**Background**

We are a start-up that sells small flying craft to hobby pilots. They fly by first-person view, with a live picture in their goggles, in sports halls and gardens. We need a micro quadcopter with an onboard camera, and the first units must be in pilots' hands soon. Their comments will shape what follows, so changes must be cheap. This is a cheap product, bought by people who expect to crash it.

**Goals**

- A 120 mm class craft, measured diagonally between rotor axes.
- Flying mass 60 g with its cell, so that a hit does little harm.
- Spare lift for 5 g of the pilot's own additions.
- Total thrust at least 1.5 times the flying weight on a half-charged cell.
- At least 4 minutes of mixed flying, mostly near hover, with full throttle in short bursts.
- Control and picture out to 50 m in the open.
- A view that is roughly level when the craft leans forward 10 to 20 degrees.

**Constraints**

- With the propellers turning it fits inside a 200 mm circle. It stands no more than 60 mm tall.
- It runs on one 3.7 V lithium cell, since pilots own such chargers, and draws about 34 W at full throttle at that voltage.
- It is set up from a computer by a Micro-USB lead, without being taken apart.
- It survives a 1 m fall onto grass or a hall floor with no more than a propeller or motor to change.
- A pilot changes either with hand tools and without soldering.
- Dry use, 5 to 35 °C.
- 50 craft a year.
- The maker is a small product workshop with machining, sheet work, several kinds of 3D printing, woodwork and bench electronics. It buys in moulding, casting, circuit boards and hobby components.

The designer's answer:

**What the brief asks of the structure**

The parts add up to about 68 g: frame 16.5, top plate 2.5, tray 2, motors 20, propellers 0.8, controller 2.8, video unit 4, cell 15, small parts 3 and wires 1.5. I size for that, not for the 60 g wished for.

- Hover: 0.068 × 9.81 = 0.67 N, or 0.17 N a rotor.
- Thrust target: 1.5 × 0.67 / 4 = 0.25 N a rotor.
- Structural thrust load: 0.33 N a rotor.
- Crash: I take 10 N on one motor, 15 times the weight, as a first design load. A drop test must confirm it. Stopping a 1 m fall with 10 N takes 0.67 × 1000 / 10 = 67 mm, which a hall floor doesn't give. Thicker arms are stiffer and raise the load, so the frame is of polycarbonate (PC), a tougher plastic than ABS that also bears the motors' heat, and that test must prove it.

**Rotors and drive**

1. **Rotor layout.** The axes stand 91 mm apart lengthwise and 78 mm across, a 120 mm diagonal. A square layout would be 85 mm each way. The stretched one is 7 mm narrower for flying through gaps and 6 mm longer.

2. **57 mm propellers.** They leave 21 mm between neighbouring discs across the craft. The whole sweeps a 120 + 57 = 177 mm circle. A 45 mm propeller would need 57/45 = 1.27 times the ideal power for the same thrust.

3. **Brushed coreless motors, direct drive.** Brushless motors last longer, but each needs a driver with six switches, 24 in all. A brushed motor needs one transistor. For a cheap craft I take 8.5 × 20 mm brushed motors, two of each hand, with the propeller pushed onto the 1 mm shaft.
   - Hover needs about 0.85 mN·m at 21,600 rpm, against 1.2 rated.
   - Full throttle on a half-charged cell takes about 1.3 mN·m and gives an estimated 0.27 N. That is above the rated torque, so it is for bursts.
   - A jammed motor on a full cell would draw 4.2 V / 0.68 ohm = 6 A. The controller therefore holds each motor to 2.5 A.
   - Two bronze bushes in each motor guide the shaft, and the 0.33 N pulls the commutator's flange up against the lower one.

**One printed body**

4. **Frame in one piece.** Arms cut from sheet would need four separate motor holders and a camera bracket. A mould doesn't pay at 50 a year. Filament printing makes deck, arms, cups and camera tab together, and a changed file changes the next craft. PC weighs 2 g more than ABS, but it keeps its shape at 90 °C, where ABS starts to creep.

5. **Arms 3 mm thick, 11 mm wide in front and 11.5 mm behind.** A rear arm runs free for about 36 mm from the motor axis. With its rounded edges its section modulus is about 17 mm³.
   - Thrust: 0.33 × 36 / 17 = 0.7 MPa.
   - Crash: 10 × 36 / 17 = 21 MPa.
   - A 2 mm arm would see 10 × 36 / 7.7 = 47 MPa, close to what printed PC stands.

6. **Motor cups that grip without glue.** Each cup is 14.8 mm across and 7 mm high. An 8.52 mm pilot guides the foot of the 8.5 mm can, and an 8.44 mm ring at the top grips it. A 2 mm slot makes the wall into two springing jaws, and its inner side lets the leads out. The estimated grip is 15 N, still to be tested. At 80 °C the plastic outgrows the steel by about 0.03 mm, which leaves 0.03 mm of the 0.06 mm squeeze. A 6 mm hole below lets a rod push the motor out.

**Stacking the electronics and the cell**

7. **A 10 mm bay between two plates.** Foam (2 mm), board (1 mm) and sockets (3.5 mm) take 6.5 mm and leave 3.5 mm for leads. The top plate, 36.6 × 47 × 1.6 mm, is printed in ABS, which is lighter and does where no motor warms it. Its R14 corners keep it 7 mm outside the propeller discs in plan; square corners would come within 2 mm.

8. **Controller.** It is a 33.5 × 25 mm four-layer FR4 board on two foam strips, which damp motor vibration at the gyro. Its Micro-USB socket faces aft. Foam alone would take the push of that plug, so printed stops stand 0.4 mm off the board's ends.

9. **Cell under the deck.** On top, it would be strapped over the plate that covers the controller, and the craft would land on its nuts beside the receiver aerial. Underneath, it slides out after each flight and, with a stiff tray beneath it, serves as the landing pad, so legs aren't needed. Without the tray a hard landing could pierce the cell and start a fire. The tray is a PC plate, 40 × 25 × 1.5 mm, in the strap's loop. It slides in from behind until a rib below it meets the strap. The rib is as deep as the strap's lap, 1.6 mm, and the craft lands on both. Four minutes at a mean 6.4 A take 427 mAh, 85% of a 500 mAh cell. The same share of a 300 mAh cell would allow only 3.8 A, less than the 4.4 A of hover.

10. **Camera tab.** The wedge slopes 15 degrees, the middle of the range asked for. It is 6.5 mm thick at the foot and 1.8 mm at the top, so the sloping face prints without support. Two 2 mm foam layers hold the video unit.

**Bought parts and wiring**

- Nylon M3 spacers, screws and nuts: light, and 10 N straight along one pulls its 5 mm² thread at only 10 / 5 = 2 MPa. The drop test must include a sideways hit on the top plate. Printed cradles stop the spacers turning.
- A keyed battery plug rated 15 A, against 10.5 A at the most. It is the only switch.
- A cell with a 25 A protection board, onto which the battery plug's socket is soldered at the bench.
- Keyed two-pole plugs for the motors and a three-pole one for the video unit, so that it fits no motor's socket.
- A 25 mW, 5.8 GHz video transmitter with its camera, and a 31 mm quarter-wave receiver aerial led out under the nose.
- Motor leads run along the arms. The rear left pair is lengthened with splices, banded to the arm.
- The battery lead is tied to a printed saddle, which keeps pull off its solder joints.

**Making**

- Frame: print flat, cups up, from dried PC in a heated chamber. Centre each cup by its own bore and size the seat, since printing can't hold a 0.06 mm squeeze. Drill the screw holes.
- Top plate: print flat and drill four holes in a jig.
- Tray: print flat in PC, rib up.
- Foam pads: cut from self-adhesive sheet.
- Controller: etched, placed and reflowed. Sockets, battery lead and aerial are soldered while the board is loose.

**Assembly and service**

1. Stand the spacers in their cradles and nut them.
2. Press in the motors, each hand in its place, and band the rear left leads.
3. Stick on the cell pad and thread the strap. It passes under the controller, so it goes first.
4. Fit the foam strips and the controller, tie the battery lead and push in the aerial's sleeve.
5. Plug in the motors. Stick the video unit to the tab and plug it in.
6. Bring the top plate in from behind, under the antenna, and fit four screws.
7. Join a cell to check the turning directions, unplug it, then push on the propellers.
8. Slide in the tray and then the cell, tighten the strap, and join the plug to fly.

**Check against the brief**

| Target | Verdict |
|---|---|
| 120 mm class | Met: 120 mm |
| 60 g | Missed: about 68 g, and guards, cell walls, a tray catch and any bumpers will add more. Would the buyer take up to 4 × 0.27 / (1.5 × 9.81) = 0.073 kg, the thrust target's limit if the estimated 0.27 N holds? |
| 5 g spare lift | To be tested; thrust is an estimated 1.5 times the loaded weight, or 4 × 0.27 / (0.078 × 9.81) = 1.4 times if the craft grows to 73 g |
| Thrust 1.5 times weight | To be tested; estimate 4 × 0.27 / 0.67 = 1.6, falling to 1.5 at 73 g |
| 4 minutes | To be tested, and again with guards on. At 73 g hover takes about 4.4 × (73 / 68)^1.5 = 4.9 A, and a mean of 6.4 + 0.5 = 6.9 A would use 460 mAh, 92% of the cell |
| 50 m control and picture | To be tested |
| Camera 10 to 20 degrees | Met: 15 |
| 200 mm circle | Met without guards: 177 mm. They may reach (200 − 177) / 2 = 11.5 mm beyond the discs |
| 60 mm tall | Met: about 53 mm, at the antenna |
| One 3.7 V cell, about 34 W | Met by calculation: 9.3 A × 3.7 V = 34 W |
| Micro-USB set-up | To be tested with a plug: 13 mm is free between the lead's tie and the rear post |
| 1 m fall | To be tested; likely missed on a hall floor with these arms. Soft bumpers under the motor cups, or arms that bend further unbroken, have to be worked out before release |
| Propeller or motor change without soldering | Met: spare motors are sold with their plugs on, and the rear left one with its leads already lengthened, since it would otherwise need splicing |
| 5 to 35 °C, dry | To be tested, for heat at full throttle |
| Cheap product at 50 a year | Not costed: bought parts, print hours and bench work are still to be priced, and the time to the first units, wanted soon, to be planned |

**Trade-offs I accept**

- Held at full throttle, the motor cans head for an estimated 90 °C, and the gyro may pass its 85 °C rating. Full throttle is for bursts. The controller ends each one after 10 s, which warms a 5 g motor by up to about 2.5² × 0.55 × 10 / (5 × 0.45) = 15 °C, and eases the motors back to their rated torque for 30 s. A heat test must confirm that these times keep the cans tight and the gyro within its rating. Even hover leaves the cans hot enough to burn a finger, so a leaflet in the box, still to be written, must tell the pilot to let them cool.
- The motor plugs are rated 2.5 A, exactly the current limit. The tolerance of the shunts and amplifiers can carry a motor over it, so the limit must be lowered by that much. The 0.27 N that the thrust target needs at 73 g takes about (9.3 − 0.5) / 4 = 2.2 A a motor, where 0.5 A is the electronics' share.
- The tray covers only the cell's underside. A sharp hit on its sides or ends can still pierce it and start a fire. The tray can also slide out with the cell and be left off, so the leaflet must tell the pilot to put it back before each flight. That isn't enough: walls round the cell and a catch that keeps the tray on the craft aren't in the model yet, and the craft can't be released without them.
- The propellers have no guards, and bare blades cut, so that need is missed. A guard clipped to a motor would lever on it: 10 N at a rim 30 mm from the axis puts 10 × 30 = 300 N·mm on a seat only 7 mm high. A mount that takes such a hit into the frame has to be worked out, for guards low enough to pass under the antenna's lobes and, together with the cell's walls, the tray's catch and any bumpers, no heavier than 73 − 68 = 5 g. The model that follows doesn't have them. They hold up its release, as do the drop and heat tests.
- The front discs reach about 30 mm ahead of the lens, so blades and guards may show at the picture's edges.

design.py (build123d, millimetres) builds the pieces and their assembly, and ends with product, the parts list, where each made piece names the folder of its shop programs. Its other words: bodies: what moves as one, the first standing still; joins: how the copies of a body hold; joints: a tree, each at 0 in the pose drawn; cables: drawn only; order: each copy with the way it comes from, and how far; show: about six seconds of the product at work; in_place: wound, tied or threaded where it sits; yearly: how many are made in a year; spec: the ratings, loads, sizes and flows of such a product; drives: what moves each axis; tools: tool points with their payload; balances: it walks, flies, swims or balances. Part 1 of 2:

FILE: design.py
"""A printed micro FPV quadcopter. The nose points to -x, the craft's left side to -y."""

import math

from build123d import *


BOTTOM = (Align.CENTER, Align.CENTER, Align.MIN)

# Rotor layout, a stretched X
MOTOR_X, MOTOR_Y = 45.5, 39
# side along x, side along y, hand (+1 anticlockwise from above), blade angle at rest
ROTORS = {
    "front left": (-1, -1, -1, 18),
    "front right": (-1, 1, 1, 8),
    "rear right": (1, 1, -1, 54),
    "rear left": (1, -1, 1, 129),
}
MOTOR_PLACES = [(sx * MOTOR_X, sy * MOTOR_Y) for sx, sy, _, _ in ROTORS.values()]

# Main frame; heights count from its underside
DECK_T = 3
PLATE_X, PLATE_L, PLATE_W, PLATE_R = 1.1, 36.6, 47, 14
ARM_L, ARM_END_D = 50, 14.4
FRONT_ARM_W, FRONT_ARM_ANGLE, FRONT_ARM_SHIFT = 11, 52, -0.4
REAR_ARM_W, REAR_ARM_ANGLE, REAR_ARM_SHIFT = 11.5, 51, 1.1
NOSE_X, NOSE_W, NOSE_TAPER, NOSE_R = -31.5, 30, 65, 12
ROOT_R = 1.5
TAIL_R = 3  # crotch between the rear arms
EDGE_BREAK, DECK_EDGE_R, CUP_BLEND_R = 0.3, 0.7, 3
CUP_D, CUP_H, CUP_RIM_R, CUP_ROOT_R = 14.8, 7, 1.6, 1.5
# Two lands hold the motor's steel can square: a snug pilot in the cup's stiff foot, and a ring at the top of its two springing jaws.
# The ring is 0.06 tight, which grips with about 15 N (50 times the thrust) and leaves 0.03 when the can is at 80 C.
SEAT_D, SEAT_LEAD_IN = 8.44, 0.4
PILOT_D, PILOT_Z, RELIEF_D, RING_Z = 8.52, 2.8, 10, 5.6
LEDGE_T, LEDGE_HOLE_D = 0.8, 6  # the motor stands on a ledge with a push-out hole
SLOT_W, SLOT_LIP_R = 2, 1.6
# The slots' round floors fall toward the seat, which spreads the jaws' strain; the leads climb the inner one
INNER_FLOOR, OUTER_FLOOR = (0.9, 25), (1.6, 15)  # height at the seat and slope
TAB_FOOT_X, TAB_BACK_X, TAB_W, TAB_H, TAB_TILT, TAB_CORNER_R = -27, -20.5, 17, 20.4, 15, 1.5
STRAP_SLOT_W, STRAP_PLAY = 1.4, 0.5  # slots and channel for the cell's strap
# The battery lead is tied to a saddle, which takes the pull off its solder joints
SADDLE_Y, SADDLE_L, SADDLE_W, SADDLE_TOP, SADDLE_R, BRIDGE_T = 6.2, 5.4, 3.6, 7.4, 1.4, 1.4
TIE_W, TIE_T, TIE_PLAY, TIE_HEAD_W, TIE_HEAD_H = 1.8, 0.8, 0.4, 3.2, 2.6
# A stop behind the tab takes the push of a USB plug off the controller's foam; the saddle and a post take the pull
STOP_GAP, NOSE_STOP_W, POST_Y, POST_L, POST_W = 0.4, 8, -10.6, 3, 2

# Top plate and its fasteners
TOP_T, TOP_EDGE_R = 1.6, 0.6
SCREW_PITCH_X, SCREW_PITCH_Y = 25, 33
SCREW_PLACES = [(PLATE_X + i * SCREW_PITCH_X / 2, j * SCREW_PITCH_Y / 2) for i in (-1, 1) for j in (-1, 1)]
SCREW_D, THREAD_PITCH, SCREW_HOLE_D = 3, 0.5, 3.2  # M3 and its close clearance hole
SCREW_L = 8
HEAD_D, HEAD_H, HEAD_R = 5.6, 2.4, 1.3  # ISO 7045
RECESS_W, RECESS_TIP, RECESS_DEPTH, RECESS_T = 3, 0.8, 1.6, 0.7  # cross recess H1
HEX_AF, NUT_H = 5.5, 2.4  # ISO 4032
SPACER_H = 10
STUD_L, SPACER_TAP_DEPTH = 6, 7.5  # each spacer's stud is nutted to the deck, so the top plate comes off by its screws alone
CRADLE_L, CRADLE_W, CRADLE_H, CRADLE_OFFSET, CRADLE_PLAY = 7, 3, 1.2, 2.9, 0.3  # three flats that keep a spacer from turning
TOP_Z = DECK_T + SPACER_H

# Coreless motor 8520; heights count from the rear cap's face
CAN_D, MOTOR_L, SHAFT_D, SHAFT_OUT = 8.5, 20, 1, 4.4
CAN_END_T, CAN_EDGE_R, VENT_D, VENT_PITCH = 0.5, 0.4, 0.9, 5.6
CAN_BORE = 7.8
CAP_D, CAP_FLANGE_T, CAP_FLOOR_T, CAP_H, CAP_BORE = 8.2, 0.8, 1.4, 3.2, 6.4
SLEEVE_D, SLEEVE_Z = 2.8, 5.2
BUSH_D, BUSH_L, BUSH_PLAY = 2, 1.6, 0.04
MAGNET_D, MAGNET_Z, MAGNET_L = 6.2, 6, 12.5
WINDING_D, WINDING_BORE, WINDING_Z, WINDING_L = 7.4, 6.6, 4, 14.5
COMMUTATOR_D, COMMUTATOR_Z, FLANGE_T = 1.8, 1.8, 1.1
BRUSH_T, BRUSH_H, BRUSH_L, BRUSH_POST = 0.15, 0.9, 3.2, 0.8
TERMINAL_PITCH = 0.8  # between the leads where they leave the cap

# Propeller, 57 mm across and of about 25 mm pitch
HUB_D, HUB_H, HUB_GAP, HUB_EDGE_R = 4.2, 4.6, 0.4, 1
DIMPLE_D, DIMPLE_DEPTH = 1.2, 0.15
PROP_BORE = 0.98  # push fit on the 1 mm shaft
BLADE_Z, BLADE_CAMBER, BLADE_EDGE_T = 2, 0.025, 0.16
# radius, chord, twist, thickness
BLADE_ROWS = [(1, 4.2, 28, 1.0), (4, 6, 22, 0.8), (9, 7.8, 16.5, 0.65), (15, 8.5, 13, 0.55),
              (20, 8.2, 11, 0.5), (24.5, 7.3, 9.5, 0.4), (29, 6, 8, 0.35)]
TIP_LEAD, TIP_TRAIL, TIP_HALF_W, TIP_R, TIP_FLARE = 28.8, 27.8, 2.7, 2.1, 10

# Flight controller and its foam strips
BOARD_X, BOARD_L, BOARD_W, BOARD_T, BOARD_R = 0.5, 33.5, 25, 1, 1
FOAM_L, FOAM_W, FOAM_T = 10, 5, 2
FOAM_XS = (-12.4, 9.7)  # along the board
BOARD_Z = DECK_T + FOAM_T
SADDLE_AT = (BOARD_X + BOARD_L / 2 + STOP_GAP + SADDLE_L / 2, SADDLE_Y)
WIRE_HOLE_D, POWER_HOLE_D, POWER_PITCH = 0.7, 1.2, 2.8
POWER_HOLES = [(14.6, 4.2), (14.6, 4.2 + POWER_PITCH)]  # plus and minus, in the board's coordinates
AERIAL_HOLE = (-15.4, -6)
# The aerial slopes forward through the deck, gripped by a soft sleeve that takes the pull and the bending off its solder joint
GUIDE_D, GUIDE_SLOPE, GUIDE_RUN, GRIP_D, GRIP_L, GRIP_OUT = 1.5, 45, 4.2, 1.6, 4.5, 1
GUIDE = Pos(BOARD_X + AERIAL_HOLE[0] - GUIDE_RUN, AERIAL_HOLE[1]) * Rot(0, GUIDE_SLOPE, 0)  # from the frame's underside, z up the hole

# Molex PicoBlade sockets 53048 and plugs 51021, 1.25 mm pitch. They face out of the bay's open sides, between the spacers.
PICO_PITCH, PICO_END, PICO_H, PICO_BACK, PICO_MOUTH = 1.25, 1.5, 3.5, 1.05, 4.45  # back and mouth count from the legs
PICO_WALL, PICO_DEPTH, PICO_KEY, PICO_FLANGE_L = 0.5, 3.1, 0.7, 0.8
PICO_LEG_D, PICO_LEG_L, PICO_HOLE_D = 0.4, 2, 0.5
MOTOR_POLES, VIDEO_POLES = 2, 3  # the video plug is wider, so that it fits no motor's socket
SOCKET_PITCH, SOCKET_Y = 6, BOARD_W / 2 - PICO_MOUTH
# The middle of each socket's legs, in the board's coordinates
MOTOR_SOCKETS = {name: (PLATE_X - BOARD_X + sx * SOCKET_PITCH, sy * SOCKET_Y) for name, (sx, sy, _, _) in ROTORS.items()}
VIDEO_SOCKET = (PLATE_X - BOARD_X, SOCKET_Y)

# Video unit; x across, y up the tab's face, z out of it
PAD_W, PAD_H, PAD_T, PAD_R, PAD_LAYERS = 21, 13, 2, 0.5, 2
VIDEO_W, VIDEO_H, VIDEO_T, VIDEO_MID = 19, 14, 1, 6.7
SHIELD_W, SHIELD_H, SHIELD_T = 17, 9, 0.5  # the transmitter's screening can, which the pad sticks to
HEADER_W, HEADER_H, HEADER_GAP, HEADER_X = 2, 6, 4.3, 8.2
TRANSMITTER_Z = PAD_LAYERS * PAD_T + SHIELD_T
CAMERA_Z = TRANSMITTER_Z + VIDEO_T + HEADER_GAP
HOLDER_W, HOLDER_BASE_H, HOLDER_D, HOLDER_H = 8.6, 1.6, 8.2, 4
BARREL_D, BARREL_IN = 7, 2.5  # M7 x 0.35 lens thread
LENS_D, LENS_NECK, LENS_HEAD_H, BEZEL_D, BEZEL_DEPTH = 10, 0.8, 4, 8.2, 0.5
GLASS_D, GLASS_RISE, APERTURE_D = 6, 0.7, 2.4
SENSOR_W, SENSOR_T = 4.5, 0.7
CHIP_L, CHIP_W, CHIP_T = 1.2, 0.6, 0.5
CAMERA_CHIPS = [*[(5.4, y) for y in (-3, -1.8, -0.6, 0.6, 1.8, 3)], *[(8, y) for y in (-2, -0.6, 0.8)],
                *[(x, 5.6) for x in (-8, -6.4, -4.8, -3.2)], (-8, -0.6), (-8, -2.2)]
TRANSMITTER_CHIPS = [*[(x, y) for x in (3, 4.6, 6.2) for y in (4.6, 6)], (8, -4.4), (8, -5.8), (6.2, -5.8)]
TANTALUM_L, TANTALUM_W, TANTALUM_T, TANTALUM_AT = 3.5, 2.8, 1.9, (0.5, 5.5)
BUTTON_L, BUTTON_W, BUTTON_T, BUTTON_X = 3, 1.4, 1.2, 7
VIDEO_PADS = [(-4, -5.8), (-5.8, -5.8)]  # supply holes in the transmitter board
STEM_D, STEM_L, STEM_LAP, SOLDER_D = 2, 11.5, 2, 2.8
LOBE_R, LOBE_SWEEP, LOBE_BEND_R, LOBE_WIRE_D = 13.4, 108, 0.8, 0.6
LOBE_LEAN, LOBE_DROOP, LOBE_FIRST = 56, 12, 10

# Cell 752540 under the deck, with its pad, tray and strap
CELL_X, CELL_L, CELL_W, CELL_T, CELL_R = 3, 40, 25, 7.5, 2.5
GUARD_L, GUARD_W, GUARD_T = 3, 20, 5.5  # the cell's protection board, taped over its tabs
CELL_PAD_L, CELL_PAD_W, CELL_PAD_T, CELL_PAD_R = 30, 20, 1, 2
STRAP_W, STRAP_T, STRAP_LAP = 12, 0.8, 22
CELL_Z = -CELL_PAD_T - CELL_T
TRAY_T, TRAY_RIB_W, TRAY_RIB_H = 1.5, 2, 2 * STRAP_T  # the rib is as deep as the strap's lap
TRAY_Z = CELL_Z - TRAY_T
FRAME_Z = TRAY_RIB_H - TRAY_Z  # the craft rests on the strap's lap and the tray's rib

# Battery connector A30, with solid pins for 15 A; z along the leads. The socket is soldered onto the cell's protection board, so the
# plugged-in lead is one short loop from the saddle down to the cell, which cannot reach a propeller. The craft stands switched off, unplugged.
PLUG_PITCH, PLUG_W, PLUG_T, PLUG_L, PLUG_FLANGE_L = 2, 5.4, 3.2, 5, 1.6
TONGUE_W, TONGUE_T, TONGUE_L, TONGUE_KEY = 4.2, 1.8, 3, 0.7  # two cut corners key it against reversal
PIN_D, PIN_L = 1, 3.5  # the pins end inside the socket's shroud
SOCKET_L, SOCKET_GRIP = 4, 0.04  # a socket's cavity is this much narrower than its plug's tongue
PLUG_AT, PLUG_WAY, PLUG_ROW = (56.4, 4, 8.6), (0, 0.8, -0.6), (1, 0, 0)

# Wires, and the splices on the rear left arm
LEAD_D, POWER_LEAD_D, AERIAL_D = 0.7, 1.7, 0.6
LEAD_BEND_R = 3 * LEAD_D
BAND_T, BAND_L, BAND_FROM_MOTOR = 0.5, 2.2, 27.6
BUNDLE_Y, BUNDLE_W, BUNDLE_H = -3.2, 3.6, 1.5  # the wires on the arm under the band; y from the arm's middle line
SPLICE_D, SPLICE_BORE, SPLICE_L = 1.6, 0.8, 11
SPLICE_Y, SPLICE_ZS = -(REAR_ARM_W + SPLICE_D) / 2, (DECK_T, DECK_T - SPLICE_D)  # one above the other on the arm's flank


def arm_places():
    """Each arm's middle, width and direction; it runs inward from its motor."""
    for sx, sy, _, _ in ROTORS.values():
        width, angle, shift = (FRONT_ARM_W, FRONT_ARM_ANGLE, FRONT_ARM_SHIFT) if sx < 0 else (REAR_ARM_W, REAR_ARM_ANGLE, REAR_ARM_SHIFT)
        c, s = math.cos(math.radians(angle)), math.sin(math.radians(angle))
        x, y = MOTOR_X - c * ARM_L / 2 - s * shift, MOTOR_Y - s * ARM_L / 2 + c * shift
        yield (sx * x, sy * y), width, sx * sy * angle


def outward(x, y, z=0):
    """A place whose +y points away from the craft's centre line."""
    return Location((x, y, z), 0 if y > 0 else 180)


def legs(spot, poles):
    """The legs of a socket on the controller, from pole 1, which is the plus."""
    x, y = spot
    return [(x + math.copysign(PICO_PITCH, y) * ((poles - 1) / 2 - k), y) for k in range(poles)]


def make_frame():
    with BuildPart() as cup:
        Cylinder(CUP_D / 2, CUP_H, align=BOTTOM)
        fillet(cup.edges().sort_by(Axis.Z)[-1], CUP_RIM_R)
        chamfer(cup.edges().sort_by(Axis.Z)[0], EDGE_BREAK)
    with BuildPart() as root:  # the blend from a cup's wall into the top of its arm
        with BuildSketch(Plane.XZ):
            with Locations((0, DECK_T)):
                Rectangle(CUP_D / 2 + CUP_ROOT_R, CUP_ROOT_R, align=Align.MIN)
            with Locations((CUP_D / 2 + CUP_ROOT_R - 0.05, DECK_T + CUP_ROOT_R - 0.05)):
                Circle(CUP_ROOT_R, mode=Mode.SUBTRACT)
        revolve(axis=Axis.Z)
    with BuildPart() as seat:  # from below: push-out hole, ledge, pilot, relief, grip ring, lead-in
        with BuildSketch(Plane.XZ):
            hole, pilot, relief, bore = LEDGE_HOLE_D / 2, PILOT_D / 2, RELIEF_D / 2, SEAT_D / 2
            Polygon((0, 0), (hole, 0), (hole, LEDGE_T), (pilot, LEDGE_T), (pilot, PILOT_Z), (relief, PILOT_Z + relief - pilot), (relief, RING_Z - relief + bore),
                    (bore, RING_Z), (bore, CUP_H - SEAT_LEAD_IN), (bore + SEAT_LEAD_IN, CUP_H), (0, CUP_H), align=None)
        revolve(axis=Axis.Z)
    with BuildPart() as split:  # the slot through both walls, with rounded lips and floors; +y is outward
        with BuildSketch(Plane.XZ) as slot:
            with Locations((0, CUP_H - 2 * SLOT_LIP_R)):
                Rectangle(SLOT_W, CUP_H, align=(Align.CENTER, Align.MIN))
            with Locations((0, CUP_H + 0.1)):
                Rectangle(CUP_D, CUP_H, align=(Align.CENTER, Align.MIN))
            fillet([v for v in slot.vertices() if abs(v.X) < SLOT_W and CUP_H - 1 < v.Y < CUP_H + 1], SLOT_LIP_R)
        extrude(amount=CUP_D, both=True)
        for side, (floor, slope) in ((-1, INNER_FLOOR), (1, OUTER_FLOOR)):
            with BuildSketch(Plane.XZ.offset(-side * CAP_D / 2)):
                with Locations((0, floor + CUP_H / 2)):
                    SlotOverall(CUP_H, SLOT_W, rotation=90)
            extrude(amount=CUP_D / 2, dir=(0, side, math.tan(math.radians(slope))))
    with BuildPart() as cradle:  # round a spacer's inner side; +y is outward
        with BuildSketch():
            with Locations((0, -CRADLE_OFFSET)):
                Rectangle(CRADLE_L, CRADLE_W)
            RegularPolygon((HEX_AF + CRADLE_PLAY) / 2, 6, major_radius=False, mode=Mode.SUBTRACT)
        extrude(amount=CRADLE_H)
        chamfer(cradle.faces().sort_by(Axis.Z)[-1].edges(), EDGE_BREAK)
    with BuildPart() as tab:
        with BuildSketch(Plane.XZ):
            top_x = TAB_FOOT_X + (TAB_H - DECK_T) * math.tan(math.radians(TAB_TILT))
            Polygon((TAB_FOOT_X, DECK_T), (TAB_BACK_X, DECK_T), (TAB_BACK_X, TAB_H), (top_x, TAB_H), align=None)
        extrude(amount=TAB_W / 2, both=True)
        fillet(tab.edges().filter_by(Axis.X).group_by(Axis.Z)[-1], TAB_CORNER_R)
    with BuildPart() as saddle:
        Box(SADDLE_L, SADDLE_W, SADDLE_TOP - DECK_T, align=BOTTOM)
        fillet(saddle.edges().filter_by(Axis.Y).group_by(Axis.Z)[-1], SADDLE_R)
        with Locations((0, 0, SADDLE_TOP - DECK_T - BRIDGE_T)):  # tunnel for the tie
            Box(TIE_W + TIE_PLAY, SADDLE_W, TIE_T + TIE_PLAY, align=(Align.CENTER, Align.CENTER, Align.MAX), mode=Mode.SUBTRACT)
    with BuildPart() as frame:
        with BuildSketch() as plan:
            with Locations((PLATE_X, 0)):
                RectangleRounded(PLATE_L, PLATE_W, PLATE_R)
            for middle, width, angle in arm_places():
                with Locations(middle):
                    Rectangle(ARM_L, width, rotation=angle)
            with Locations((NOSE_X, 0)):
                Trapezoid(NOSE_W, -NOSE_X, NOSE_TAPER, rotation=-90, align=(Align.CENTER, Align.MIN))
            with Locations(*MOTOR_PLACES):
                Circle(ARM_END_D / 2)
            fillet([v for v in plan.vertices() if abs(v.X - NOSE_X) < 0.01 and abs(v.Y) > 1], NOSE_R)
            fillet([v for v in plan.vertices() if v.X > PLATE_X + PLATE_L / 2 and abs(v.Y) < 0.01], TAIL_R)
            fillet([v for v in plan.vertices() if abs(math.hypot(abs(v.X) - MOTOR_X, abs(v.Y) - MOTOR_Y) - ARM_END_D / 2) < 0.01 and abs(abs(v.Y) - MOTOR_Y) > 0.01], CUP_BLEND_R)
            corner = (PLATE_L / 2 - PLATE_R, PLATE_W / 2 - PLATE_R)  # centre of the plate's corners, where the arms run in
            fillet([v for v in plan.vertices() if abs(math.hypot(abs(v.X - PLATE_X) - corner[0], abs(v.Y) - corner[1]) - PLATE_R) < 0.01 and abs(v.Y) < PLATE_W / 2 - 0.01], ROOT_R)
        extrude(amount=DECK_T)
        fillet(frame.faces().sort_by(Axis.Z)[-1].edges(), DECK_EDGE_R)
        chamfer(frame.faces().sort_by(Axis.Z)[0].edges(), EDGE_BREAK)
        deck = frame.faces().sort_by(Axis.Z)[-1]
        with Locations(*MOTOR_PLACES):
            add(cup.part)
        add(extrude(deck, CUP_ROOT_R, taper=45, mode=Mode.PRIVATE) & Part([Pos(x, y) * root.part for x, y in MOTOR_PLACES]))
        add(tab.part)
        with Locations((*SADDLE_AT, DECK_T)):
            add(saddle.part)
        with Locations(*[outward(x, y, DECK_T) for x, y in SCREW_PLACES]):
            add(cradle.part)
        with BuildSketch(Plane.XY.offset(DECK_T)):  # the controller's stops
            with Locations((TAB_BACK_X, 0)):
                Rectangle(BOARD_X - BOARD_L / 2 - STOP_GAP - TAB_BACK_X, NOSE_STOP_W, align=(Align.MIN, Align.CENTER))
            with Locations((BOARD_X + BOARD_L / 2 + STOP_GAP, POST_Y)):
                Rectangle(POST_L, POST_W, align=(Align.MIN, Align.CENTER))
        extrude(amount=FOAM_T + BOARD_T + EDGE_BREAK)
        chamfer([e for e in frame.edges(Select.LAST).group_by(Axis.Z)[-1] if e.center().X > TAB_BACK_X + 1], EDGE_BREAK)
        with Locations(*[outward(x, y) for x, y in MOTOR_PLACES]):
            add(seat.part, mode=Mode.SUBTRACT)
            add(split.part, mode=Mode.SUBTRACT)
        with Locations(GUIDE):
            Cylinder(GUIDE_D / 2, 4 * DECK_T, mode=Mode.SUBTRACT)
        with BuildSketch():
            with Locations(*SCREW_PLACES):
                Circle(SCREW_HOLE_D / 2)
            with GridLocations(0, CELL_W + STRAP_T, 1, 2):
                Rectangle(STRAP_W + 2 * STRAP_PLAY, STRAP_SLOT_W)
        extrude(amount=DECK_T, mode=Mode.SUBTRACT)
        with BuildSketch(Plane.XY.offset(DECK_T)):
            Rectangle(STRAP_W + 2 * STRAP_PLAY, CELL_W + STRAP_T)
        extrude(amount=-STRAP_T, mode=Mode.SUBTRACT)
    return frame.part


def make_top_plate():
    with BuildPart() as plate:
        with BuildSketch():
            with Locations((PLATE_X, 0)):
                RectangleRounded(PLATE_L, PLATE_W, PLATE_R)
        extrude(amount=TOP_T)
        fillet(plate.faces().sort_by(Axis.Z)[-1].edges(), TOP_EDGE_R)
        chamfer(plate.faces().sort_by(Axis.Z)[0].edges(), EDGE_BREAK)
        with Locations(*SCREW_PLACES):
            Hole(SCREW_HOLE_D / 2)
    return plate.part


def make_controller():
    with BuildPart() as board:
        with BuildSketch():
            RectangleRounded(BOARD_L, BOARD_W, BOARD_R)
            with Locations(*[leg for spot in MOTOR_SOCKETS.values() for leg in legs(spot, MOTOR_POLES)], *legs(VIDEO_SOCKET, VIDEO_POLES)):
                Circle(PICO_HOLE_D / 2, mode=Mode.SUBTRACT)
            with Locations(AERIAL_HOLE):
                Circle(WIRE_HOLE_D / 2, mode=Mode.SUBTRACT)
            with Locations(*POWER_HOLES):
                Circle(POWER_HOLE_D / 2, mode=Mode.SUBTRACT)
        extrude(amount=BOARD_T)
    return board.part


def pad(length, width, thickness, radius):
    with BuildPart() as foam:
        with BuildSketch():
            RectangleRounded(length, width, radius)
        extrude(amount=thickness)
    return foam.part


def make_controller_pad():
    return pad(FOAM_W, FOAM_L, FOAM_T, PAD_R)


def make_camera_pad():
    return pad(PAD_W, PAD_H, PAD_T, PAD_R)


def make_cell_pad():
    return pad(CELL_PAD_L, CELL_PAD_W, CELL_PAD_T, CELL_PAD_R)


def tube(outside, bore, length, z=0):
    with BuildPart() as ring:
        with BuildSketch(Plane.XY.offset(z)):
            Circle(outside / 2)
            Circle(bore / 2, mode=Mode.SUBTRACT)
        extrude(amount=length)
    return ring.part


def block(length, width, height):
    with BuildPart() as box:
        Box(length, width, height, align=BOTTOM)
    return box.part


def make_screw():
    with BuildPart() as screw:
        Cylinder(HEAD_D / 2, HEAD_H, align=BOTTOM)
        fillet(screw.edges().sort_by(Axis.Z)[-1], HEAD_R)
        with BuildSketch():
            Circle(SCREW_D / 2)
        extrude(amount=-SCREW_L)
        chamfer(screw.edges().sort_by(Axis.Z)[0], EDGE_BREAK)
        with BuildSketch(Plane.XZ):
            floor = HEAD_H - RECESS_DEPTH
            Polygon((-RECESS_W / 2, HEAD_H), (-RECESS_TIP / 2, floor), (RECESS_TIP / 2, floor), (RECESS_W / 2, HEAD_H), align=None)
        recess = extrude(amount=RECESS_T / 2, both=True, mode=Mode.SUBTRACT)
        add(recess, rotation=(0, 0, 90), mode=Mode.SUBTRACT)
    return screw.part


def make_nut():
    with BuildPart() as nut:
        with BuildSketch():
            RegularPolygon(HEX_AF / 2, 6, major_radius=False)
            Circle(SCREW_D / 2, mode=Mode.SUBTRACT)
        extrude(amount=NUT_H)
    return nut.part


def make_spacer():
    with BuildPart() as spacer:
        with BuildSketch():
            RegularPolygon(HEX_AF / 2, 6, major_radius=False)
        extrude(amount=SPACER_H)
        with BuildSketch():
            Circle(SCREW_D / 2)
        extrude(amount=-STUD_L)
        chamfer(spacer.edges().sort_by(Axis.Z)[0], EDGE_BREAK)
        with Locations((0, 0, SPACER_H)):
            Hole(SCREW_D / 2, SPACER_TAP_DEPTH)
    return spacer.part


def make_motor_can():
    with BuildPart() as can:
        with Locations((0, 0, CAP_FLANGE_T)):
            Cylinder(CAN_D / 2, MOTOR_L - CAP_FLANGE_T, align=BOTTOM)
        fillet(can.edges().sort_by(Axis.Z)[-1], CAN_EDGE_R)
        Cylinder(CAN_BORE / 2, MOTOR_L - CAN_END_T, align=BOTTOM, mode=Mode.SUBTRACT)
        with Locations((0, 0, MOTOR_L)):
            Hole(SLEEVE_D / 2)
            with GridLocations(0, VENT_PITCH, 1, 2):
                Hole(VENT_D / 2)
    return can.part


def make_motor_cap():
    with BuildPart() as cap:
        Cylinder(CAP_D / 2, CAP_FLANGE_T, align=BOTTOM)
        Cylinder(CAN_BORE / 2, CAP_H, align=BOTTOM)
        with Locations((0, 0, CAP_FLOOR_T)):
            Cylinder(CAP_BORE / 2, CAP_H, align=BOTTOM, mode=Mode.SUBTRACT)
    return cap.part


def make_motor_brush(hand):
    """A post in the cap's floor, and a finger that trails on the commutator; hand +1 is for a motor that turns anticlockwise."""
    with BuildPart() as brush:
        with Locations((-BRUSH_L / 2 - 0.4, COMMUTATOR_D / 2 + BRUSH_POST / 2, CAP_FLOOR_T)):
            Box(BRUSH_POST, BRUSH_POST, CAP_H - CAP_FLOOR_T, align=BOTTOM)
        with Locations((-BRUSH_POST, COMMUTATOR_D / 2 + BRUSH_T / 2, CAP_H - BRUSH_H)):
            Box(BRUSH_L, BRUSH_T, BRUSH_H, align=BOTTOM)
        if hand > 0:
            mirror(about=Plane.XZ, mode=Mode.REPLACE)
    return brush.part


def make_motor_sleeve():
    return tube(SLEEVE_D, BUSH_D, MOTOR_L - SLEEVE_Z, SLEEVE_Z)


def make_motor_bush():
    return tube(BUSH_D, SHAFT_D + BUSH_PLAY, BUSH_L)


def make_motor_magnet():
    return tube(MAGNET_D, SLEEVE_D, MAGNET_L, MAGNET_Z)


def make_motor_winding():
    return tube(WINDING_D, WINDING_BORE, WINDING_L, WINDING_Z)


def make_motor_commutator():
    with BuildPart() as commutator:
        add(tube(COMMUTATOR_D, SHAFT_D, WINDING_Z - COMMUTATOR_Z, COMMUTATOR_Z))
        add(tube(WINDING_BORE, SHAFT_D, FLANGE_T, WINDING_Z))
    return commutator.part


def make_motor_shaft():
    with BuildPart() as shaft:
        with Locations((0, 0, CAP_FLOOR_T)):
            Cylinder(SHAFT_D / 2, MOTOR_L + SHAFT_OUT - CAP_FLOOR_T, align=BOTTOM)
        chamfer(shaft.edges().filter_by(GeomType.CIRCLE), 0.15)
    return shaft.part


def make_propeller(hand):
    """Two twisted, cambered blades along x; hand +1 lifts when it turns anticlockwise."""
    with BuildPart() as blade:
        for radius, chord, twist, thick in BLADE_ROWS:
            with BuildSketch(Plane.YZ.offset(radius)):
                with BuildLine(Location((0, BLADE_Z), twist)):
                    half, edge, crown = chord / 2, BLADE_EDGE_T / 2, BLADE_CAMBER * chord
                    upper = ThreePointArc((-half, edge), (0, crown + thick / 2), (half, edge))
                    lower = ThreePointArc((half, -edge), (0, crown - thick / 2), (-half, -edge))
                    Line(upper @ 1, lower @ 0)
                    Line(lower @ 1, upper @ 0)
                make_face()
        loft()
        with BuildSketch() as outline:  # the raked, rounded tip
            Polygon((0, -TIP_FLARE), (TIP_TRAIL, -TIP_HALF_W), (TIP_LEAD, TIP_HALF_W), (0, TIP_FLARE), align=None)
            fillet(outline.vertices().sort_by(Axis.X)[-2:], TIP_R)
        extrude(amount=HUB_H, mode=Mode.INTERSECT)
    with BuildPart() as propeller:
        Cylinder(HUB_D / 2, HUB_H, align=BOTTOM)
        fillet(propeller.edges().sort_by(Axis.Z)[-1], HUB_EDGE_R)
        with PolarLocations(0, 2):
            add(blade.part)
        Cylinder(PROP_BORE / 2, SHAFT_OUT - HUB_GAP, align=BOTTOM, mode=Mode.SUBTRACT)
        with Locations((0, 0, HUB_H)):
            Hole(DIMPLE_D / 2, DIMPLE_DEPTH)
        if hand < 0:
            mirror(about=Plane.XZ, mode=Mode.REPLACE)
    return propeller.part


def make_transmitter_board():
    with BuildPart() as board:
        Box(VIDEO_W, VIDEO_H, VIDEO_T, align=BOTTOM)
        with BuildSketch():
            Rectangle(SHIELD_W, SHIELD_H)
        extrude(amount=-SHIELD_T)
        with Locations((BUTTON_X, VIDEO_H / 2 + BUTTON_W / 2 - 0.4, 0)):  # channel button
            Box(BUTTON_L, BUTTON_W, BUTTON_T, align=BOTTOM)
        with Locations((0, VIDEO_H / 2, 0)):  # notch that the antenna's stem is soldered into
            Box(STEM_D, 2 * STEM_LAP, 2 * VIDEO_T, mode=Mode.SUBTRACT)
        with Locations(*VIDEO_PADS):
            Hole(WIRE_HOLE_D / 2)
    return board.part


def make_camera_board():
    with BuildPart() as board:
        Box(VIDEO_W, VIDEO_H, VIDEO_T, align=BOTTOM)
        with Locations((0, 0, VIDEO_T)):  # image sensor
            Box(SENSOR_W, SENSOR_W, SENSOR_T, align=BOTTOM)
    return board.part


def make_lens_holder():
    with BuildPart() as holder:
        with BuildSketch():
            RectangleRounded(HOLDER_W, HOLDER_W, 1)
        extrude(amount=HOLDER_BASE_H)
        Cylinder(HOLDER_D / 2, HOLDER_H, align=BOTTOM)
        Hole(BARREL_D / 2)
    return holder.part


def make_lens():
    front = LENS_NECK + LENS_HEAD_H
    with BuildPart() as lens:
        with BuildSketch(Plane.XZ):
            Polygon((APERTURE_D / 2, -BARREL_IN), (BARREL_D / 2, -BARREL_IN), (BARREL_D / 2, LENS_NECK), (LENS_D / 2 - 0.6, LENS_NECK),
                    (LENS_D / 2, LENS_NECK + 0.6), (LENS_D / 2, front - 0.3), (LENS_D / 2 - 0.3, front), (BEZEL_D / 2, front),
                    (BEZEL_D / 2 - 0.3, front - BEZEL_DEPTH), (GLASS_D / 2, front - BEZEL_DEPTH), (GLASS_D / 2, front - 2 * BEZEL_DEPTH),
                    (APERTURE_D / 2, front - 2 * BEZEL_DEPTH), align=None)
        revolve(axis=Axis.Z)
    return lens.part


def make_lens_glass():
    with BuildPart() as glass:
        with BuildSketch(Plane.XZ):
            with BuildLine():
                Polyline((0, BEZEL_DEPTH + GLASS_RISE), (0, 0), (GLASS_D / 2, 0), (GLASS_D / 2, BEZEL_DEPTH))
                TangentArc((0, BEZEL_DEPTH + GLASS_RISE), (GLASS_D / 2, BEZEL_DEPTH), tangent=(1, 0))
            make_face()
        revolve(axis=Axis.Z)
    return glass.part


def make_antenna():
    """A 5.8 GHz cloverleaf: three wire lobes soldered to the top of a coaxial stem."""
    with BuildPart() as lobe:
        with BuildSketch(mode=Mode.PRIVATE) as sector:
            with BuildLine():
                rim = CenterArc((0, 0), LOBE_R, 0, LOBE_SWEEP)
                Polyline(rim @ 1, (0, 0), rim @ 0)
            make_face()
            fillet([v for v in sector.vertices() if Vector(v).length > 1], LOBE_BEND_R)
            Circle(SOLDER_D / 3, mode=Mode.SUBTRACT)
        path = Wire([e for e in sector.sketch_local.edges() if (e @ 0.5).length > SOLDER_D])
        with BuildSketch(Plane(path @ 0, z_dir=path % 0)):
            Circle(LOBE_WIRE_D / 2)
        sweep(path=path)
    with BuildPart() as antenna:
        with BuildSketch():
            Circle(STEM_D / 2)
        extrude(amount=-STEM_L - STEM_LAP)
        Sphere(SOLDER_D / 2)
        with PolarLocations(0, 3, LOBE_FIRST):
            add(Rot(0, LOBE_DROOP, 0) * Rot(LOBE_LEAN, 0, 0) * lobe.part)
    return antenna.part


def make_cell():
    with BuildPart() as cell:
        Box(CELL_L, CELL_W, CELL_T, align=BOTTOM)
        fillet(cell.edges(), CELL_R)
        with BuildSketch(Plane.YZ.offset(CELL_L / 2 + GUARD_L)):
            with Locations((0, CELL_T / 2)):
                RectangleRounded(GUARD_W, GUARD_T, 1)
        extrude(amount=-GUARD_L - CELL_R)
    return cell.part


def make_tray():
    """A stiff plate under the cell; x counts from the strap's middle, and a rib behind the strap stops it as it slides in."""
    with BuildPart() as tray:
        with BuildSketch():
            with Locations((CELL_X, 0)):
                RectangleRounded(CELL_L, CELL_W, CELL_R)
        extrude(amount=TRAY_T)
        with BuildSketch():
            with Locations(((STRAP_W + TRAY_RIB_W) / 2 + STRAP_PLAY, 0)):
                Rectangle(TRAY_RIB_W, CELL_W)
        extrude(amount=-TRAY_RIB_H)
        chamfer(tray.edges().group_by(Axis.Z)[0], EDGE_BREAK)
    return tray.part


def make_strap():
    """A loop round the tray, the cell and the deck, with its ends lapped under the tray."""
    height = DECK_T - STRAP_T - TRAY_Z
    with BuildPart() as strap:
        with BuildSketch(Plane.YZ):
            with Locations((0, height / 2)):
                RectangleRounded(CELL_W + 2 * STRAP_T, height + 2 * STRAP_T, STRAP_T)
                Rectangle(CELL_W, height, mode=Mode.SUBTRACT)
            with Locations((0, -1.5 * STRAP_T)):
                Rectangle(STRAP_LAP, STRAP_T)
        extrude(amount=STRAP_W / 2, both=True)
    return strap.part


def tongue(width, thickness, length, corner):
    """A plug's nose, keyed by two cut corners."""
    with BuildPart() as key:
        Box(width, thickness, length, align=BOTTOM)
        chamfer(key.edges().filter_by(Axis.Z).group_by(Axis.Y)[-1], corner)
    return key.part


def make_plug():
    with BuildPart() as plug:
        Box(PLUG_W, PLUG_T, PLUG_FLANGE_L, align=BOTTOM)
        Box(PLUG_W - 0.6, PLUG_T - 0.8, PLUG_L, align=BOTTOM)
        with Locations((0, 0, PLUG_L)):
            add(tongue(TONGUE_W, TONGUE_T, TONGUE_L, TONGUE_KEY))
        chamfer(plug.faces().sort_by(Axis.Z)[-1].edges(), 0.3)
        with Locations((0, 0, PLUG_L + TONGUE_L)):
            with GridLocations(PLUG_PITCH, 0, 2, 1):
                Hole(PIN_D / 2, TONGUE_L)  # its two contact tubes
    return plug.part


def make_socket():
    with BuildPart() as socket:
        Box(PLUG_W, PLUG_T, SOCKET_L, align=BOTTOM)
        chamfer(socket.edges().filter_by(Axis.Z), 0.4)
        add(tongue(TONGUE_W - SOCKET_GRIP, TONGUE_T, TONGUE_L, TONGUE_KEY), mode=Mode.SUBTRACT)
        with GridLocations(PLUG_PITCH, 0, 2, 1):
            Hole(PIN_D / 2)
    return socket.part


def make_contact():
    with BuildPart() as pin:
        with BuildSketch(Plane.XY.offset(SOCKET_L)):
            Circle(PIN_D / 2)
        extrude(amount=-PIN_L)
        fillet(pin.edges().sort_by(Axis.Z)[0], EDGE_BREAK)
    return pin.part


def pico_width(poles):
    return (poles - 1) * PICO_PITCH + 2 * PICO_END


# In a socket's coordinates: the middle of its mouth, with z pointing in
MOUTH = Plane((0, PICO_MOUTH, PICO_H / 2), x_dir=(1, 0, 0), z_dir=(0, -1, 0)).location


def make_board_socket(poles):
    """It stands on the board at z = 0, its mouth toward +y."""
    with BuildPart() as socket:
        with Locations((0, -PICO_BACK)):
            Box(pico_width(poles), PICO_BACK + PICO_MOUTH, PICO_H, align=(Align.CENTER, Align.MIN, Align.MIN))
        with Locations(MOUTH):
            add(tongue(pico_width(poles) - 2 * PICO_WALL - SOCKET_GRIP, PICO_H - 2 * PICO_WALL, PICO_DEPTH, PICO_KEY), mode=Mode.SUBTRACT)
        with BuildSketch():
            with GridLocations(PICO_PITCH, 0, poles, 1):
                Circle(PICO_LEG_D / 2)
        extrude(amount=-PICO_LEG_L)
    return socket.part


def make_lead_plug(poles):
    with BuildPart() as plug:
        add(tongue(pico_width(poles) - 2 * PICO_WALL, PICO_H - 2 * PICO_WALL, PICO_DEPTH, PICO_KEY))
        chamfer(plug.faces().sort_by(Axis.Z)[-1].edges(), EDGE_BREAK)
        with BuildSketch():  # the flange that it is pulled by
            Rectangle(pico_width(poles), PICO_H - PICO_WALL)
        extrude(amount=-PICO_FLANGE_L)
    return plug.part


def make_lead_tie():
    """A cable tie, drawn tight round the saddle's bridge and the battery lead, its tail cut off; z from the bridge's underside."""
    height = BRIDGE_T + POWER_LEAD_D
    with BuildPart() as tie:
        with BuildSketch(Plane.YZ):
            with Locations((0, height / 2)):
                RectangleRounded(SADDLE_W + 2 * TIE_T, height + 2 * TIE_T, TIE_T)
                Rectangle(SADDLE_W, height, mode=Mode.SUBTRACT)
        extrude(amount=TIE_W / 2, both=True)
        with Locations((0, (SADDLE_W + TIE_HEAD_H) / 2, height / 2)):
            Box(TIE_HEAD_W, TIE_HEAD_H, TIE_HEAD_W)
    return tie.part


def make_splice_sleeve():
    return tube(SPLICE_D, SPLICE_BORE, SPLICE_L)


def make_aerial_sleeve():
    return tube(GRIP_D, AERIAL_D, GRIP_L, -GRIP_OUT)


def make_wire_band():
    """An elastic band, as it lies stretched round the arm, the splices and the wires."""
    flank, side, top = SPLICE_Y - SPLICE_D / 2, REAR_ARM_W / 2, DECK_T + BUNDLE_H
    with BuildPart() as band:
        with BuildSketch(Plane.YZ):
            inside = Polygon((SPLICE_Y, 0), (side, 0), (side, DECK_T), (BUNDLE_Y + BUNDLE_W / 2, top), (BUNDLE_Y - BUNDLE_W / 2, top),
                             (flank, SPLICE_ZS[0] + SPLICE_D / 2), (flank, SPLICE_ZS[1] - SPLICE_D / 2), align=None)
            offset(amount=BAND_T)
            add(inside, mode=Mode.SUBTRACT)
        extrude(amount=BAND_L / 2, both=True)
    return band.part

# Where the groups stand
CRAFT = Pos(0, 0, FRAME_Z)
MOTORS = [CRAFT * Pos(x, y, LEDGE_T) for x, y in MOTOR_PLACES]
CW_MOTORS, CCW_MOTORS = ([motor for motor, rotor in zip(MOTORS, ROTORS.values()) if rotor[2] == hand] for hand in (-1, 1))
PROPS = [motor * Pos(0, 0, MOTOR_L + HUB_GAP) * Rot(0, 0, rotor[3]) for motor, rotor in zip(MOTORS, ROTORS.values())]
BOARD = CRAFT * Pos(BOARD_X, 0, BOARD_Z)
PORTS = {name: BOARD * outward(x, y, BOARD_T) for name, (x, y) in MOTOR_SOCKETS.items()}
VIDEO_PORT = BOARD * outward(*VIDEO_SOCKET, BOARD_T)
VIEW = Vector(-math.cos(math.radians(TAB_TILT)), 0, math.sin(math.radians(TAB_TILT)))
TAB = CRAFT * Plane((TAB_FOOT_X, 0, DECK_T), x_dir=(0, -1, 0), z_dir=VIEW).location
TRANSMITTER = TAB * Pos(0, VIDEO_MID, TRANSMITTER_Z)
CAMERA = TAB * Pos(0, VIDEO_MID, CAMERA_Z)
LENS = CAMERA * Pos(0, 0, VIDEO_T + HOLDER_H)
ANTENNA = TRANSMITTER * Plane((0, VIDEO_H / 2 + STEM_L, VIDEO_T), x_dir=(0, 0, -1), z_dir=(0, 1, 0)).location
CELL = CRAFT * Pos(CELL_X, 0, CELL_Z)
CELL_PORT = CELL * Plane((CELL_L / 2 + GUARD_L + SOCKET_L, 0, CELL_T / 2), x_dir=(0, 1, 0), z_dir=(-1, 0, 0)).location
PLUG = CRAFT * Plane(PLUG_AT, x_dir=PLUG_ROW, z_dir=PLUG_WAY).location
BAND = CRAFT * Pos(MOTOR_X, -MOTOR_Y, 0) * Rot(0, 0, -REAR_ARM_ANGLE) * Pos(-BAND_FROM_MOTOR, -REAR_ARM_SHIFT, 0)

if __name__ == "__main__":
    screw, spacer, nut = make_screw(), make_spacer(), make_nut()
    can, cap, sleeve = make_motor_can(), make_motor_cap(), make_motor_sleeve()
    cw_brush, ccw_brush = make_motor_brush(-1), make_motor_brush(1)
    motor_socket, motor_plug = make_board_socket(MOTOR_POLES), make_lead_plug(MOTOR_POLES)
    bush, magnet, winding = make_motor_bush(), make_motor_magnet(), make_motor_winding()
    commutator, shaft = make_motor_commutator(), make_motor_shaft()
    clockwise, anticlockwise = make_propeller(-1), make_propeller(1)
    strip, layer, splice, contact = make_controller_pad(), make_camera_pad(), make_splice_sleeve(), make_contact()
    header, chip = block(HEADER_W, HEADER_H, HEADER_GAP), block(CHIP_L, CHIP_W, CHIP_T)
    assembly = Compound(children=[
        CRAFT * make_frame(),  # Frame-1
        CRAFT * Pos(0, 0, TOP_Z) * make_top_plate(),  # Top plate-1
        *[CRAFT * Pos(x, y, DECK_T) * spacer for x, y in SCREW_PLACES],  # Spacer
        *[CRAFT * Pos(x, y, TOP_Z + TOP_T) * screw for x, y in SCREW_PLACES],  # Screw
        *[CRAFT * Pos(x, y, -NUT_H) * nut for x, y in SCREW_PLACES],  # Nut
        *[motor * can for motor in CW_MOTORS],  # Motor can
        *[motor * cap for motor in CW_MOTORS],  # Motor cap
        *[motor * Rot(0, 0, turn) * cw_brush for motor in CW_MOTORS for turn in (0, 180)],  # Motor brush
        *[motor * sleeve for motor in CW_MOTORS],  # Motor sleeve
        *[motor * Pos(0, 0, z) * bush for motor in CW_MOTORS for z in (SLEEVE_Z, MOTOR_L - BUSH_L)],  # Motor bush
        *[motor * magnet for motor in CW_MOTORS],  # Motor magnet
        *[motor * shaft for motor in CW_MOTORS],  # Motor shaft
        *[motor * commutator for motor in CW_MOTORS],  # Motor commutator
        *[motor * winding for motor in CW_MOTORS],  # Motor winding
        *[motor * can for motor in CCW_MOTORS],  # Motor can CCW
        *[motor * cap for motor in CCW_MOTORS],  # Motor cap CCW
        *[motor * Rot(0, 0, turn) * ccw_brush for motor in CCW_MOTORS for turn in (0, 180)],  # Motor brush CCW
        *[motor * sleeve for motor in CCW_MOTORS],  # Motor sleeve CCW
        *[motor * Pos(0, 0, z) * bush for motor in CCW_MOTORS for z in (SLEEVE_Z, MOTOR_L - BUSH_L)],  # Motor bush CCW
        *[motor * magnet for motor in CCW_MOTORS],  # Motor magnet CCW
        *[motor * shaft for motor in CCW_MOTORS],  # Motor shaft CCW
        *[motor * commutator for motor in CCW_MOTORS],  # Motor commutator CCW
        *[motor * winding for motor in CCW_MOTORS],  # Motor winding CCW
        PROPS[0] * clockwise,  # Front propeller CW-1
        PROPS[1] * anticlockwise,  # Front propeller CCW-1
        PROPS[2] * clockwise,  # Rear propeller CW-1
        PROPS[3] * anticlockwise,  # Rear propeller CCW-1
        *[BOARD * Pos(x, 0, -FOAM_T) * strip for x in FOAM_XS],  # Controller pad
        BOARD * make_controller(),  # Flight controller-1
        *[port * motor_socket for port in PORTS.values()],  # Motor socket
        *[port * MOUTH * motor_plug for port in PORTS.values()],  # Motor plug
        VIDEO_PORT * make_board_socket(VIDEO_POLES),  # Video socket-1
        VIDEO_PORT * MOUTH * make_lead_plug(VIDEO_POLES),  # Video plug-1
        *[TAB * Pos(0, PAD_H / 2, k * PAD_T) * layer for k in range(PAD_LAYERS)],  # Camera pad
        TRANSMITTER * make_transmitter_board(),  # Transmitter board-1
        *[TRANSMITTER * Pos(x, 0, VIDEO_T) * header for x in (-HEADER_X, HEADER_X)],  # Pin header
        CAMERA * make_camera_board(),  # Camera board-1
        *[board * Pos(x, y, VIDEO_T) * chip for board, spots in ((CAMERA, CAMERA_CHIPS), (TRANSMITTER, TRANSMITTER_CHIPS)) for x, y in spots],  # Video chip part
        CAMERA * Pos(*TANTALUM_AT, -TANTALUM_T) * block(TANTALUM_L, TANTALUM_W, TANTALUM_T),  # Video capacitor-1
        CAMERA * Pos(0, 0, VIDEO_T) * make_lens_holder(),  # Lens holder-1
        LENS * make_lens(),  # Lens-1
        LENS * Pos(0, 0, LENS_NECK + LENS_HEAD_H - 2 * BEZEL_DEPTH) * make_lens_glass(),  # Lens glass-1
        ANTENNA * make_antenna(),  # Antenna-1
        CELL * Pos(0, 0, CELL_T) * make_cell_pad(),  # Cell pad-1
        CELL * make_cell(),  # Cell-1
        CRAFT * Pos(0, 0, TRAY_Z) * make_tray(),  # Tray-1
        CRAFT * Pos(0, 0, TRAY_Z) * make_strap(),  # Strap-1
        PLUG * make_plug(),  # Battery plug-1
        CELL_PORT * make_socket(),  # Cell socket-1
        *[CELL_PORT * Pos(side * PLUG_PITCH / 2, 0) * contact for side in (1, -1)],  # Cell contact
        CRAFT * GUIDE * make_aerial_sleeve(),  # Aerial sleeve-1
        CRAFT * Pos(*SADDLE_AT, SADDLE_TOP - BRIDGE_T) * make_lead_tie(),  # Lead tie-1
        BAND * make_wire_band(),  # Wire band-1
        *[BAND * Pos(-BAND_L / 2, SPLICE_Y, z) * Rot(0, 90, 0) * splice for z in SPLICE_ZS],  # Splice sleeve
    ])


def lead(finish, points, d=LEAD_D):
    """A wire through points given from the frame's underside; a point may bring its own direction as (point, direction)."""
    spots = [Vector(p[0] if len(p) == 2 else p) for p in points]
    steps = [(b - a).normalized() for a, b in zip(spots, spots[1:])]
    ways = [Vector(p[1]) if len(p) == 2 else before + after for p, before, after in zip(points, [steps[0], *steps], [*steps, steps[-1]])]
    return {"d": d, "finish": finish, "through": [["frame", list(spot + Vector(0, 0, FRAME_Z)), list(way.normalized())] for spot, way in zip(spots, ways)]}


def on(place, x, y, z, way=None):
    """A point of a placed group, from the frame's underside, with its direction if one is given."""
    spot = lambda *p: (CRAFT.inverse() * place * Pos(*p)).position
    return (tuple(spot(x, y, z)), tuple(spot(*way) - spot(0, 0, 0))) if way else tuple(spot(x, y, z))


def into_plug(port, pole, poles=MOTOR_POLES):
    """The end of a lead: out over the top of its socket, and back into its plug in a loop, which is the slack for unplugging."""
    x, back, z = ((poles - 1) / 2 - pole) * PICO_PITCH, PICO_MOUTH + PICO_FLANGE_L, PICO_H / 2
    return [on(port, x, back, z + 2 * LEAD_BEND_R, (0, 1, 0)), on(port, x, back + LEAD_BEND_R, z + LEAD_BEND_R, (0, 0, -1)), on(port, x, back, z, (0, -1, 0))]


def over_board(name, pole):
    """A motor's lead along the controller, under the top plate, and round into its plug; the lead to the further pole takes the wider bend."""
    sx, sy, _, _ = ROTORS[name]
    x, way = (0.5 - pole) * PICO_PITCH, sx * sy
    radius = LEAD_BEND_R + PICO_PITCH / 2 - way * x
    return [on(PORTS[name], x + way * radius, PICO_MOUTH + PICO_FLANGE_L - radius, PICO_H / 2 + 2 * LEAD_BEND_R, (-way, 0, 0)), *into_plug(PORTS[name], pole)]


def motor_lead(name, pole, finish, way, plugged=True):
    """From the motor's cap up through the cup's inner slot, and on to its plug."""
    sx, sy, _, _ = ROTORS[name]
    x = sx * (MOTOR_X + (pole - 0.5) * TERMINAL_PITCH)
    start, rise = (x, sy * (MOTOR_Y - CAP_D / 2), LEDGE_T + CAP_FLANGE_T - LEAD_D / 4), (x, sy * (MOTOR_Y - CAP_D / 2 - 2 * LEAD_D), DECK_T + LEAD_D / 2)
    return lead(finish, [(start, (0, -sy, 0.7)), (rise, (0, -sy * 0.3, 1)), *way, *(over_board(name, pole) if plugged else [])])


def splice_end(pole, x):
    return on(BAND, x - BAND_L / 2, SPLICE_Y, SPLICE_ZS[pole], (1, 0, 0))


def on_saddle(pole):
    return (SADDLE_AT[0], SADDLE_AT[1] + (pole - 0.5) * POWER_LEAD_D, SADDLE_TOP + POWER_LEAD_D / 2), (1, 0, 0)


def plug_pole(pole, z):
    return on(PLUG, (0.5 - pole) * PLUG_PITCH, 0, z, (0, 0, 1))


RED, BLUE, WHITE, BLACK, YELLOW = "#b01c28 plastic", "#1848a0 plastic", "white plastic", "black plastic", "#c8c050 plastic"

# Rails
#   VBAT  3.7 V (3.0 to 4.2) from the cell (25 A), through its protection board (trips at 25 A, and on deep discharge) and the
#         battery plug (15 A, the only switch) to J1; the craft draws 4.4 A in hover, 9.3 A at full throttle and 10.5 A at the most
#   5 V   from the booster U4, which holds it down to 2 V at its input, or the USB socket, 0.35 A, to the regulator U5 and the video unit.
#         USB is for set-up only: D8 blocks it from the cell, which is charged off the craft; the TVS array U6 guards its data lines
#   3.3 V from U5, 0.08 A, for the processor U1, the gyro U2, the receiver U3 and the current amplifiers U7 to U10
# Loads
#   Motors front left, front right, rear right, rear left: from VBAT, switched low-side by Q1 to Q4, by two leads and a plug (2.5 A) each on J2 to J5.
#         Left to itself a starting or jammed motor would take 6 A: the processor reads each one's shunt (R22 to R25) in every pulse, through
#         U7 to U10 at 0.4 V an ampere, shortens the pulses to hold 2.5 A, and disarms if a motor stays at that limit at under half throttle for 0.3 s.
#         After 10 s above the rated torque (1.9 A a motor) it eases the throttle back to that for 30 s
#   Video unit: 0.25 A from 5 V, through the filter L5 and C25, by a red and a black wire and a plug on J6
#   Receiver aerial: a quarter-wave wire on J7
#   Stop: disarming or a lost signal turns Q1 to Q4 off, and their pull-downs keep them off
CABLES = [
    motor_lead("front left", 0, RED, [(-44.9, -32.2, 5.7), (-43.2, -29.2, 6.8), (-39.5, -27.8, 8.4), (-35.8, -30.2, 10), (-33.4, -33.3, 9.2), (-31.2, -32.4, 6.2),
                                      (-31.6, -28.6, 4.8), (-31, -24.4, 4.2), (-26, -15.5, 5.5), (-20.5, -11.6, 8), (-14, -11.9, 10.6)]),
    motor_lead("front left", 1, BLUE, [(-45.6, -31.4, 5.2), (-43.4, -28.8, 4.6), (-39, -26.4, 3.5), (-32.6, -23.4, 3.5), (-26, -17, 3.6), (-20.2, -12.2, 6.6), (-14, -10.7, 9.6)]),
    motor_lead("front right", 0, WHITE, [(-45, 33, 6.4), (-44.4, 31, 8.4), (-43.6, 28.2, 7.6), (-44.2, 23.8, 4.6), (-43.2, 19.6, 3.6),
                                         (-40.4, 15.2, 3.5), (-34, 12.4, 3.5), (-26, 11.6, 3.8), (-19.6, 10.8, 6.6), (-14, 10.2, 10.2)]),
    motor_lead("front right", 1, BLACK, [(-45.7, 31.4, 5.2), (-44.4, 28, 4.2), (-42.4, 24, 3.5), (-38.4, 19, 3.5), (-32, 14.6, 3.5), (-25, 13.2, 3.7), (-19.4, 12, 6.6), (-14, 11.4, 10.2)]),
    motor_lead("rear right", 0, RED, [(45, 32.1, 5.8), (43, 29.4, 6.6), (40, 28.2, 6), (35.6, 26.2, 4.3), (31.6, 22.3, 4.3), (24.6, 15, 5.2), (18, 12.2, 9.8)]),
    motor_lead("rear right", 1, BLUE, [(45.6, 31.4, 5.2), (43.4, 28.8, 4.6), (39, 26.2, 3.5), (33, 21.6, 3.5), (25.4, 14, 4.8), (18.4, 11.2, 10)]),
    motor_lead("rear left", 0, WHITE, [(45, -32.4, 6.4), (43.8, -29.8, 7.5), (41.2, -28.6, 5.4), (38.4, -29, 3.6), on(BAND, 13, -1.4, 3.36), on(BAND, 7, -3.6, 3.36),
                                       on(BAND, 0, -4.3, 3.36, (-1, 0.1, 0)), on(BAND, -4.2, -3, 3.7, (-1, 0, 0)), on(BAND, -6.5, -5.3, 3.9, (0, -1, 0)),
                                       on(BAND, -4.2, -7.5, 3.5, (1, 0.1, -0.2)), splice_end(0, 0), splice_end(0, SPLICE_L / 2)], plugged=False),
    motor_lead("rear left", 1, BLACK, [(45.6, -30.4, 7), (42.8, -26.4, 8), (39.6, -24.9, 7), (36.3, -24.6, 5), (32.6, -23, 3.6), on(BAND, 3.4, -1.4, 3.36),
                                       on(BAND, 0, -2.4, 3.36, (-1, 0, 0)), on(BAND, -4.4, -2.2, 3.36, (-1, 0, 0)), on(BAND, -7.3, -5.2, 3.55, (0, -1, -0.1)),
                                       on(BAND, -4.4, -7.6, 2, (1, 0.1, -0.3)), splice_end(1, 0), splice_end(1, SPLICE_L / 2)], plugged=False),
    # The rear left motor's leads go on from the splices in black and yellow
    lead(BLACK, [splice_end(0, SPLICE_L / 2), splice_end(0, SPLICE_L), on(BAND, 12, -6.7, 3.3, (1, 0, 0.2)), on(BAND, 14.2, -4.5, 3.9, (0, 1, 0.1)), on(BAND, 12, -2.3, 4.1, (-1, 0, 0)),
                 on(BAND, 0, -3, 4.1, (-1, 0, 0)), on(BAND, -5.6, -2.6, 5), (17.6, -10.2, 9.8), *over_board("rear left", 0)]),
    lead(YELLOW, [splice_end(1, SPLICE_L / 2), splice_end(1, SPLICE_L), on(BAND, 12.4, -7.2, 2.2, (1, -0.1, 0.5)), on(BAND, 15.1, -4.6, 3.9, (0, 1, 0.2)), on(BAND, 12.2, -1.5, 4.1, (-1, 0, 0)),
                  on(BAND, 0, -2.2, 4.1, (-1, 0, 0)), on(BAND, -5.4, -1.6, 5.2), (17.8, -11.2, 10.8), *over_board("rear left", 1)]),
    # Battery lead, from the controller over the saddle to the plug
    lead(RED, [on(BOARD, *POWER_HOLES[0], BOARD_T, (1, 0.35, 1.6)), on_saddle(0), (27.4, 3.2, 8), (32, 2.6, 9.7), (36, 2.2, 12.6), (42, 1.2, 14.8), (48, -0.2, 14.9), (54.8, 0.1, 12.2), plug_pole(0, 0)], POWER_LEAD_D),
    lead(BLACK, [on(BOARD, *POWER_HOLES[1], BOARD_T, (1, 0, 1.5)), on_saddle(1), (27.8, 4.9, 7.7), (32.8, 4.2, 9.1), (36.8, 3.7, 11.7), (42.6, 2.4, 13.3), ((50.2, 0.1, 12.2), (1, -0.1, -0.25)), plug_pole(1, 0)], POWER_LEAD_D),
    # Supply of the video unit, round the right side of the tab
    lead(RED, [on(TRANSMITTER, *VIDEO_PADS[0], VIDEO_T, (0, 0, 1)), on(TRANSMITTER, -7.4, -5, 3.8), on(TRANSMITTER, -12, -4, 2), (-26, 13.2, 7.4), (-20.6, 9.6, 9.6), (-14, 7.6, 11.4),
               ((-2, 7.8, 11.9), (1, 0, 0)), *into_plug(VIDEO_PORT, 0, VIDEO_POLES)]),
    lead(BLACK, [on(TRANSMITTER, *VIDEO_PADS[1], VIDEO_T, (0, 0, 1)), on(TRANSMITTER, -8.6, -5.8, 3.4), on(TRANSMITTER, -12.4, -5, 1.4), (-25.6, 14, 6.6), (-20.2, 10.6, 9.4), (-14, 8.6, 11.4),
                 ((-2.4, 8.8, 11.9), (1, 0, 0)), *into_plug(VIDEO_PORT, 1, VIDEO_POLES)]),
    # Receiver aerial, 31 mm: down through its sleeve in the deck and out under the nose, away from the board's planes, the cell and the blades
    lead(BLACK, [on(BOARD, *AERIAL_HOLE, 0, (0, 0, -1)), *[on(CRAFT * GUIDE, 0, 0, z, (0, 0, -1)) for z in (5, -GRIP_OUT)], (-23.4, -3.6, -2.2), ((-32.8, 12.4, -2), (-0.6, 1, 0))], AERIAL_D),
]

MOTOR = "coreless brushed motor 8520, {}, 3.7 V 2.5 A, 15000 rpm/V, 0.55 ohm, 1 mm shaft"
# What the names of a motor's pieces end in, and what is ordered, by hand
MOTOR_KINDS = {-1: ("", MOTOR.format("clockwise (red and blue leads)")), 1: (" CCW", MOTOR.format("anticlockwise (white and black leads)"))}
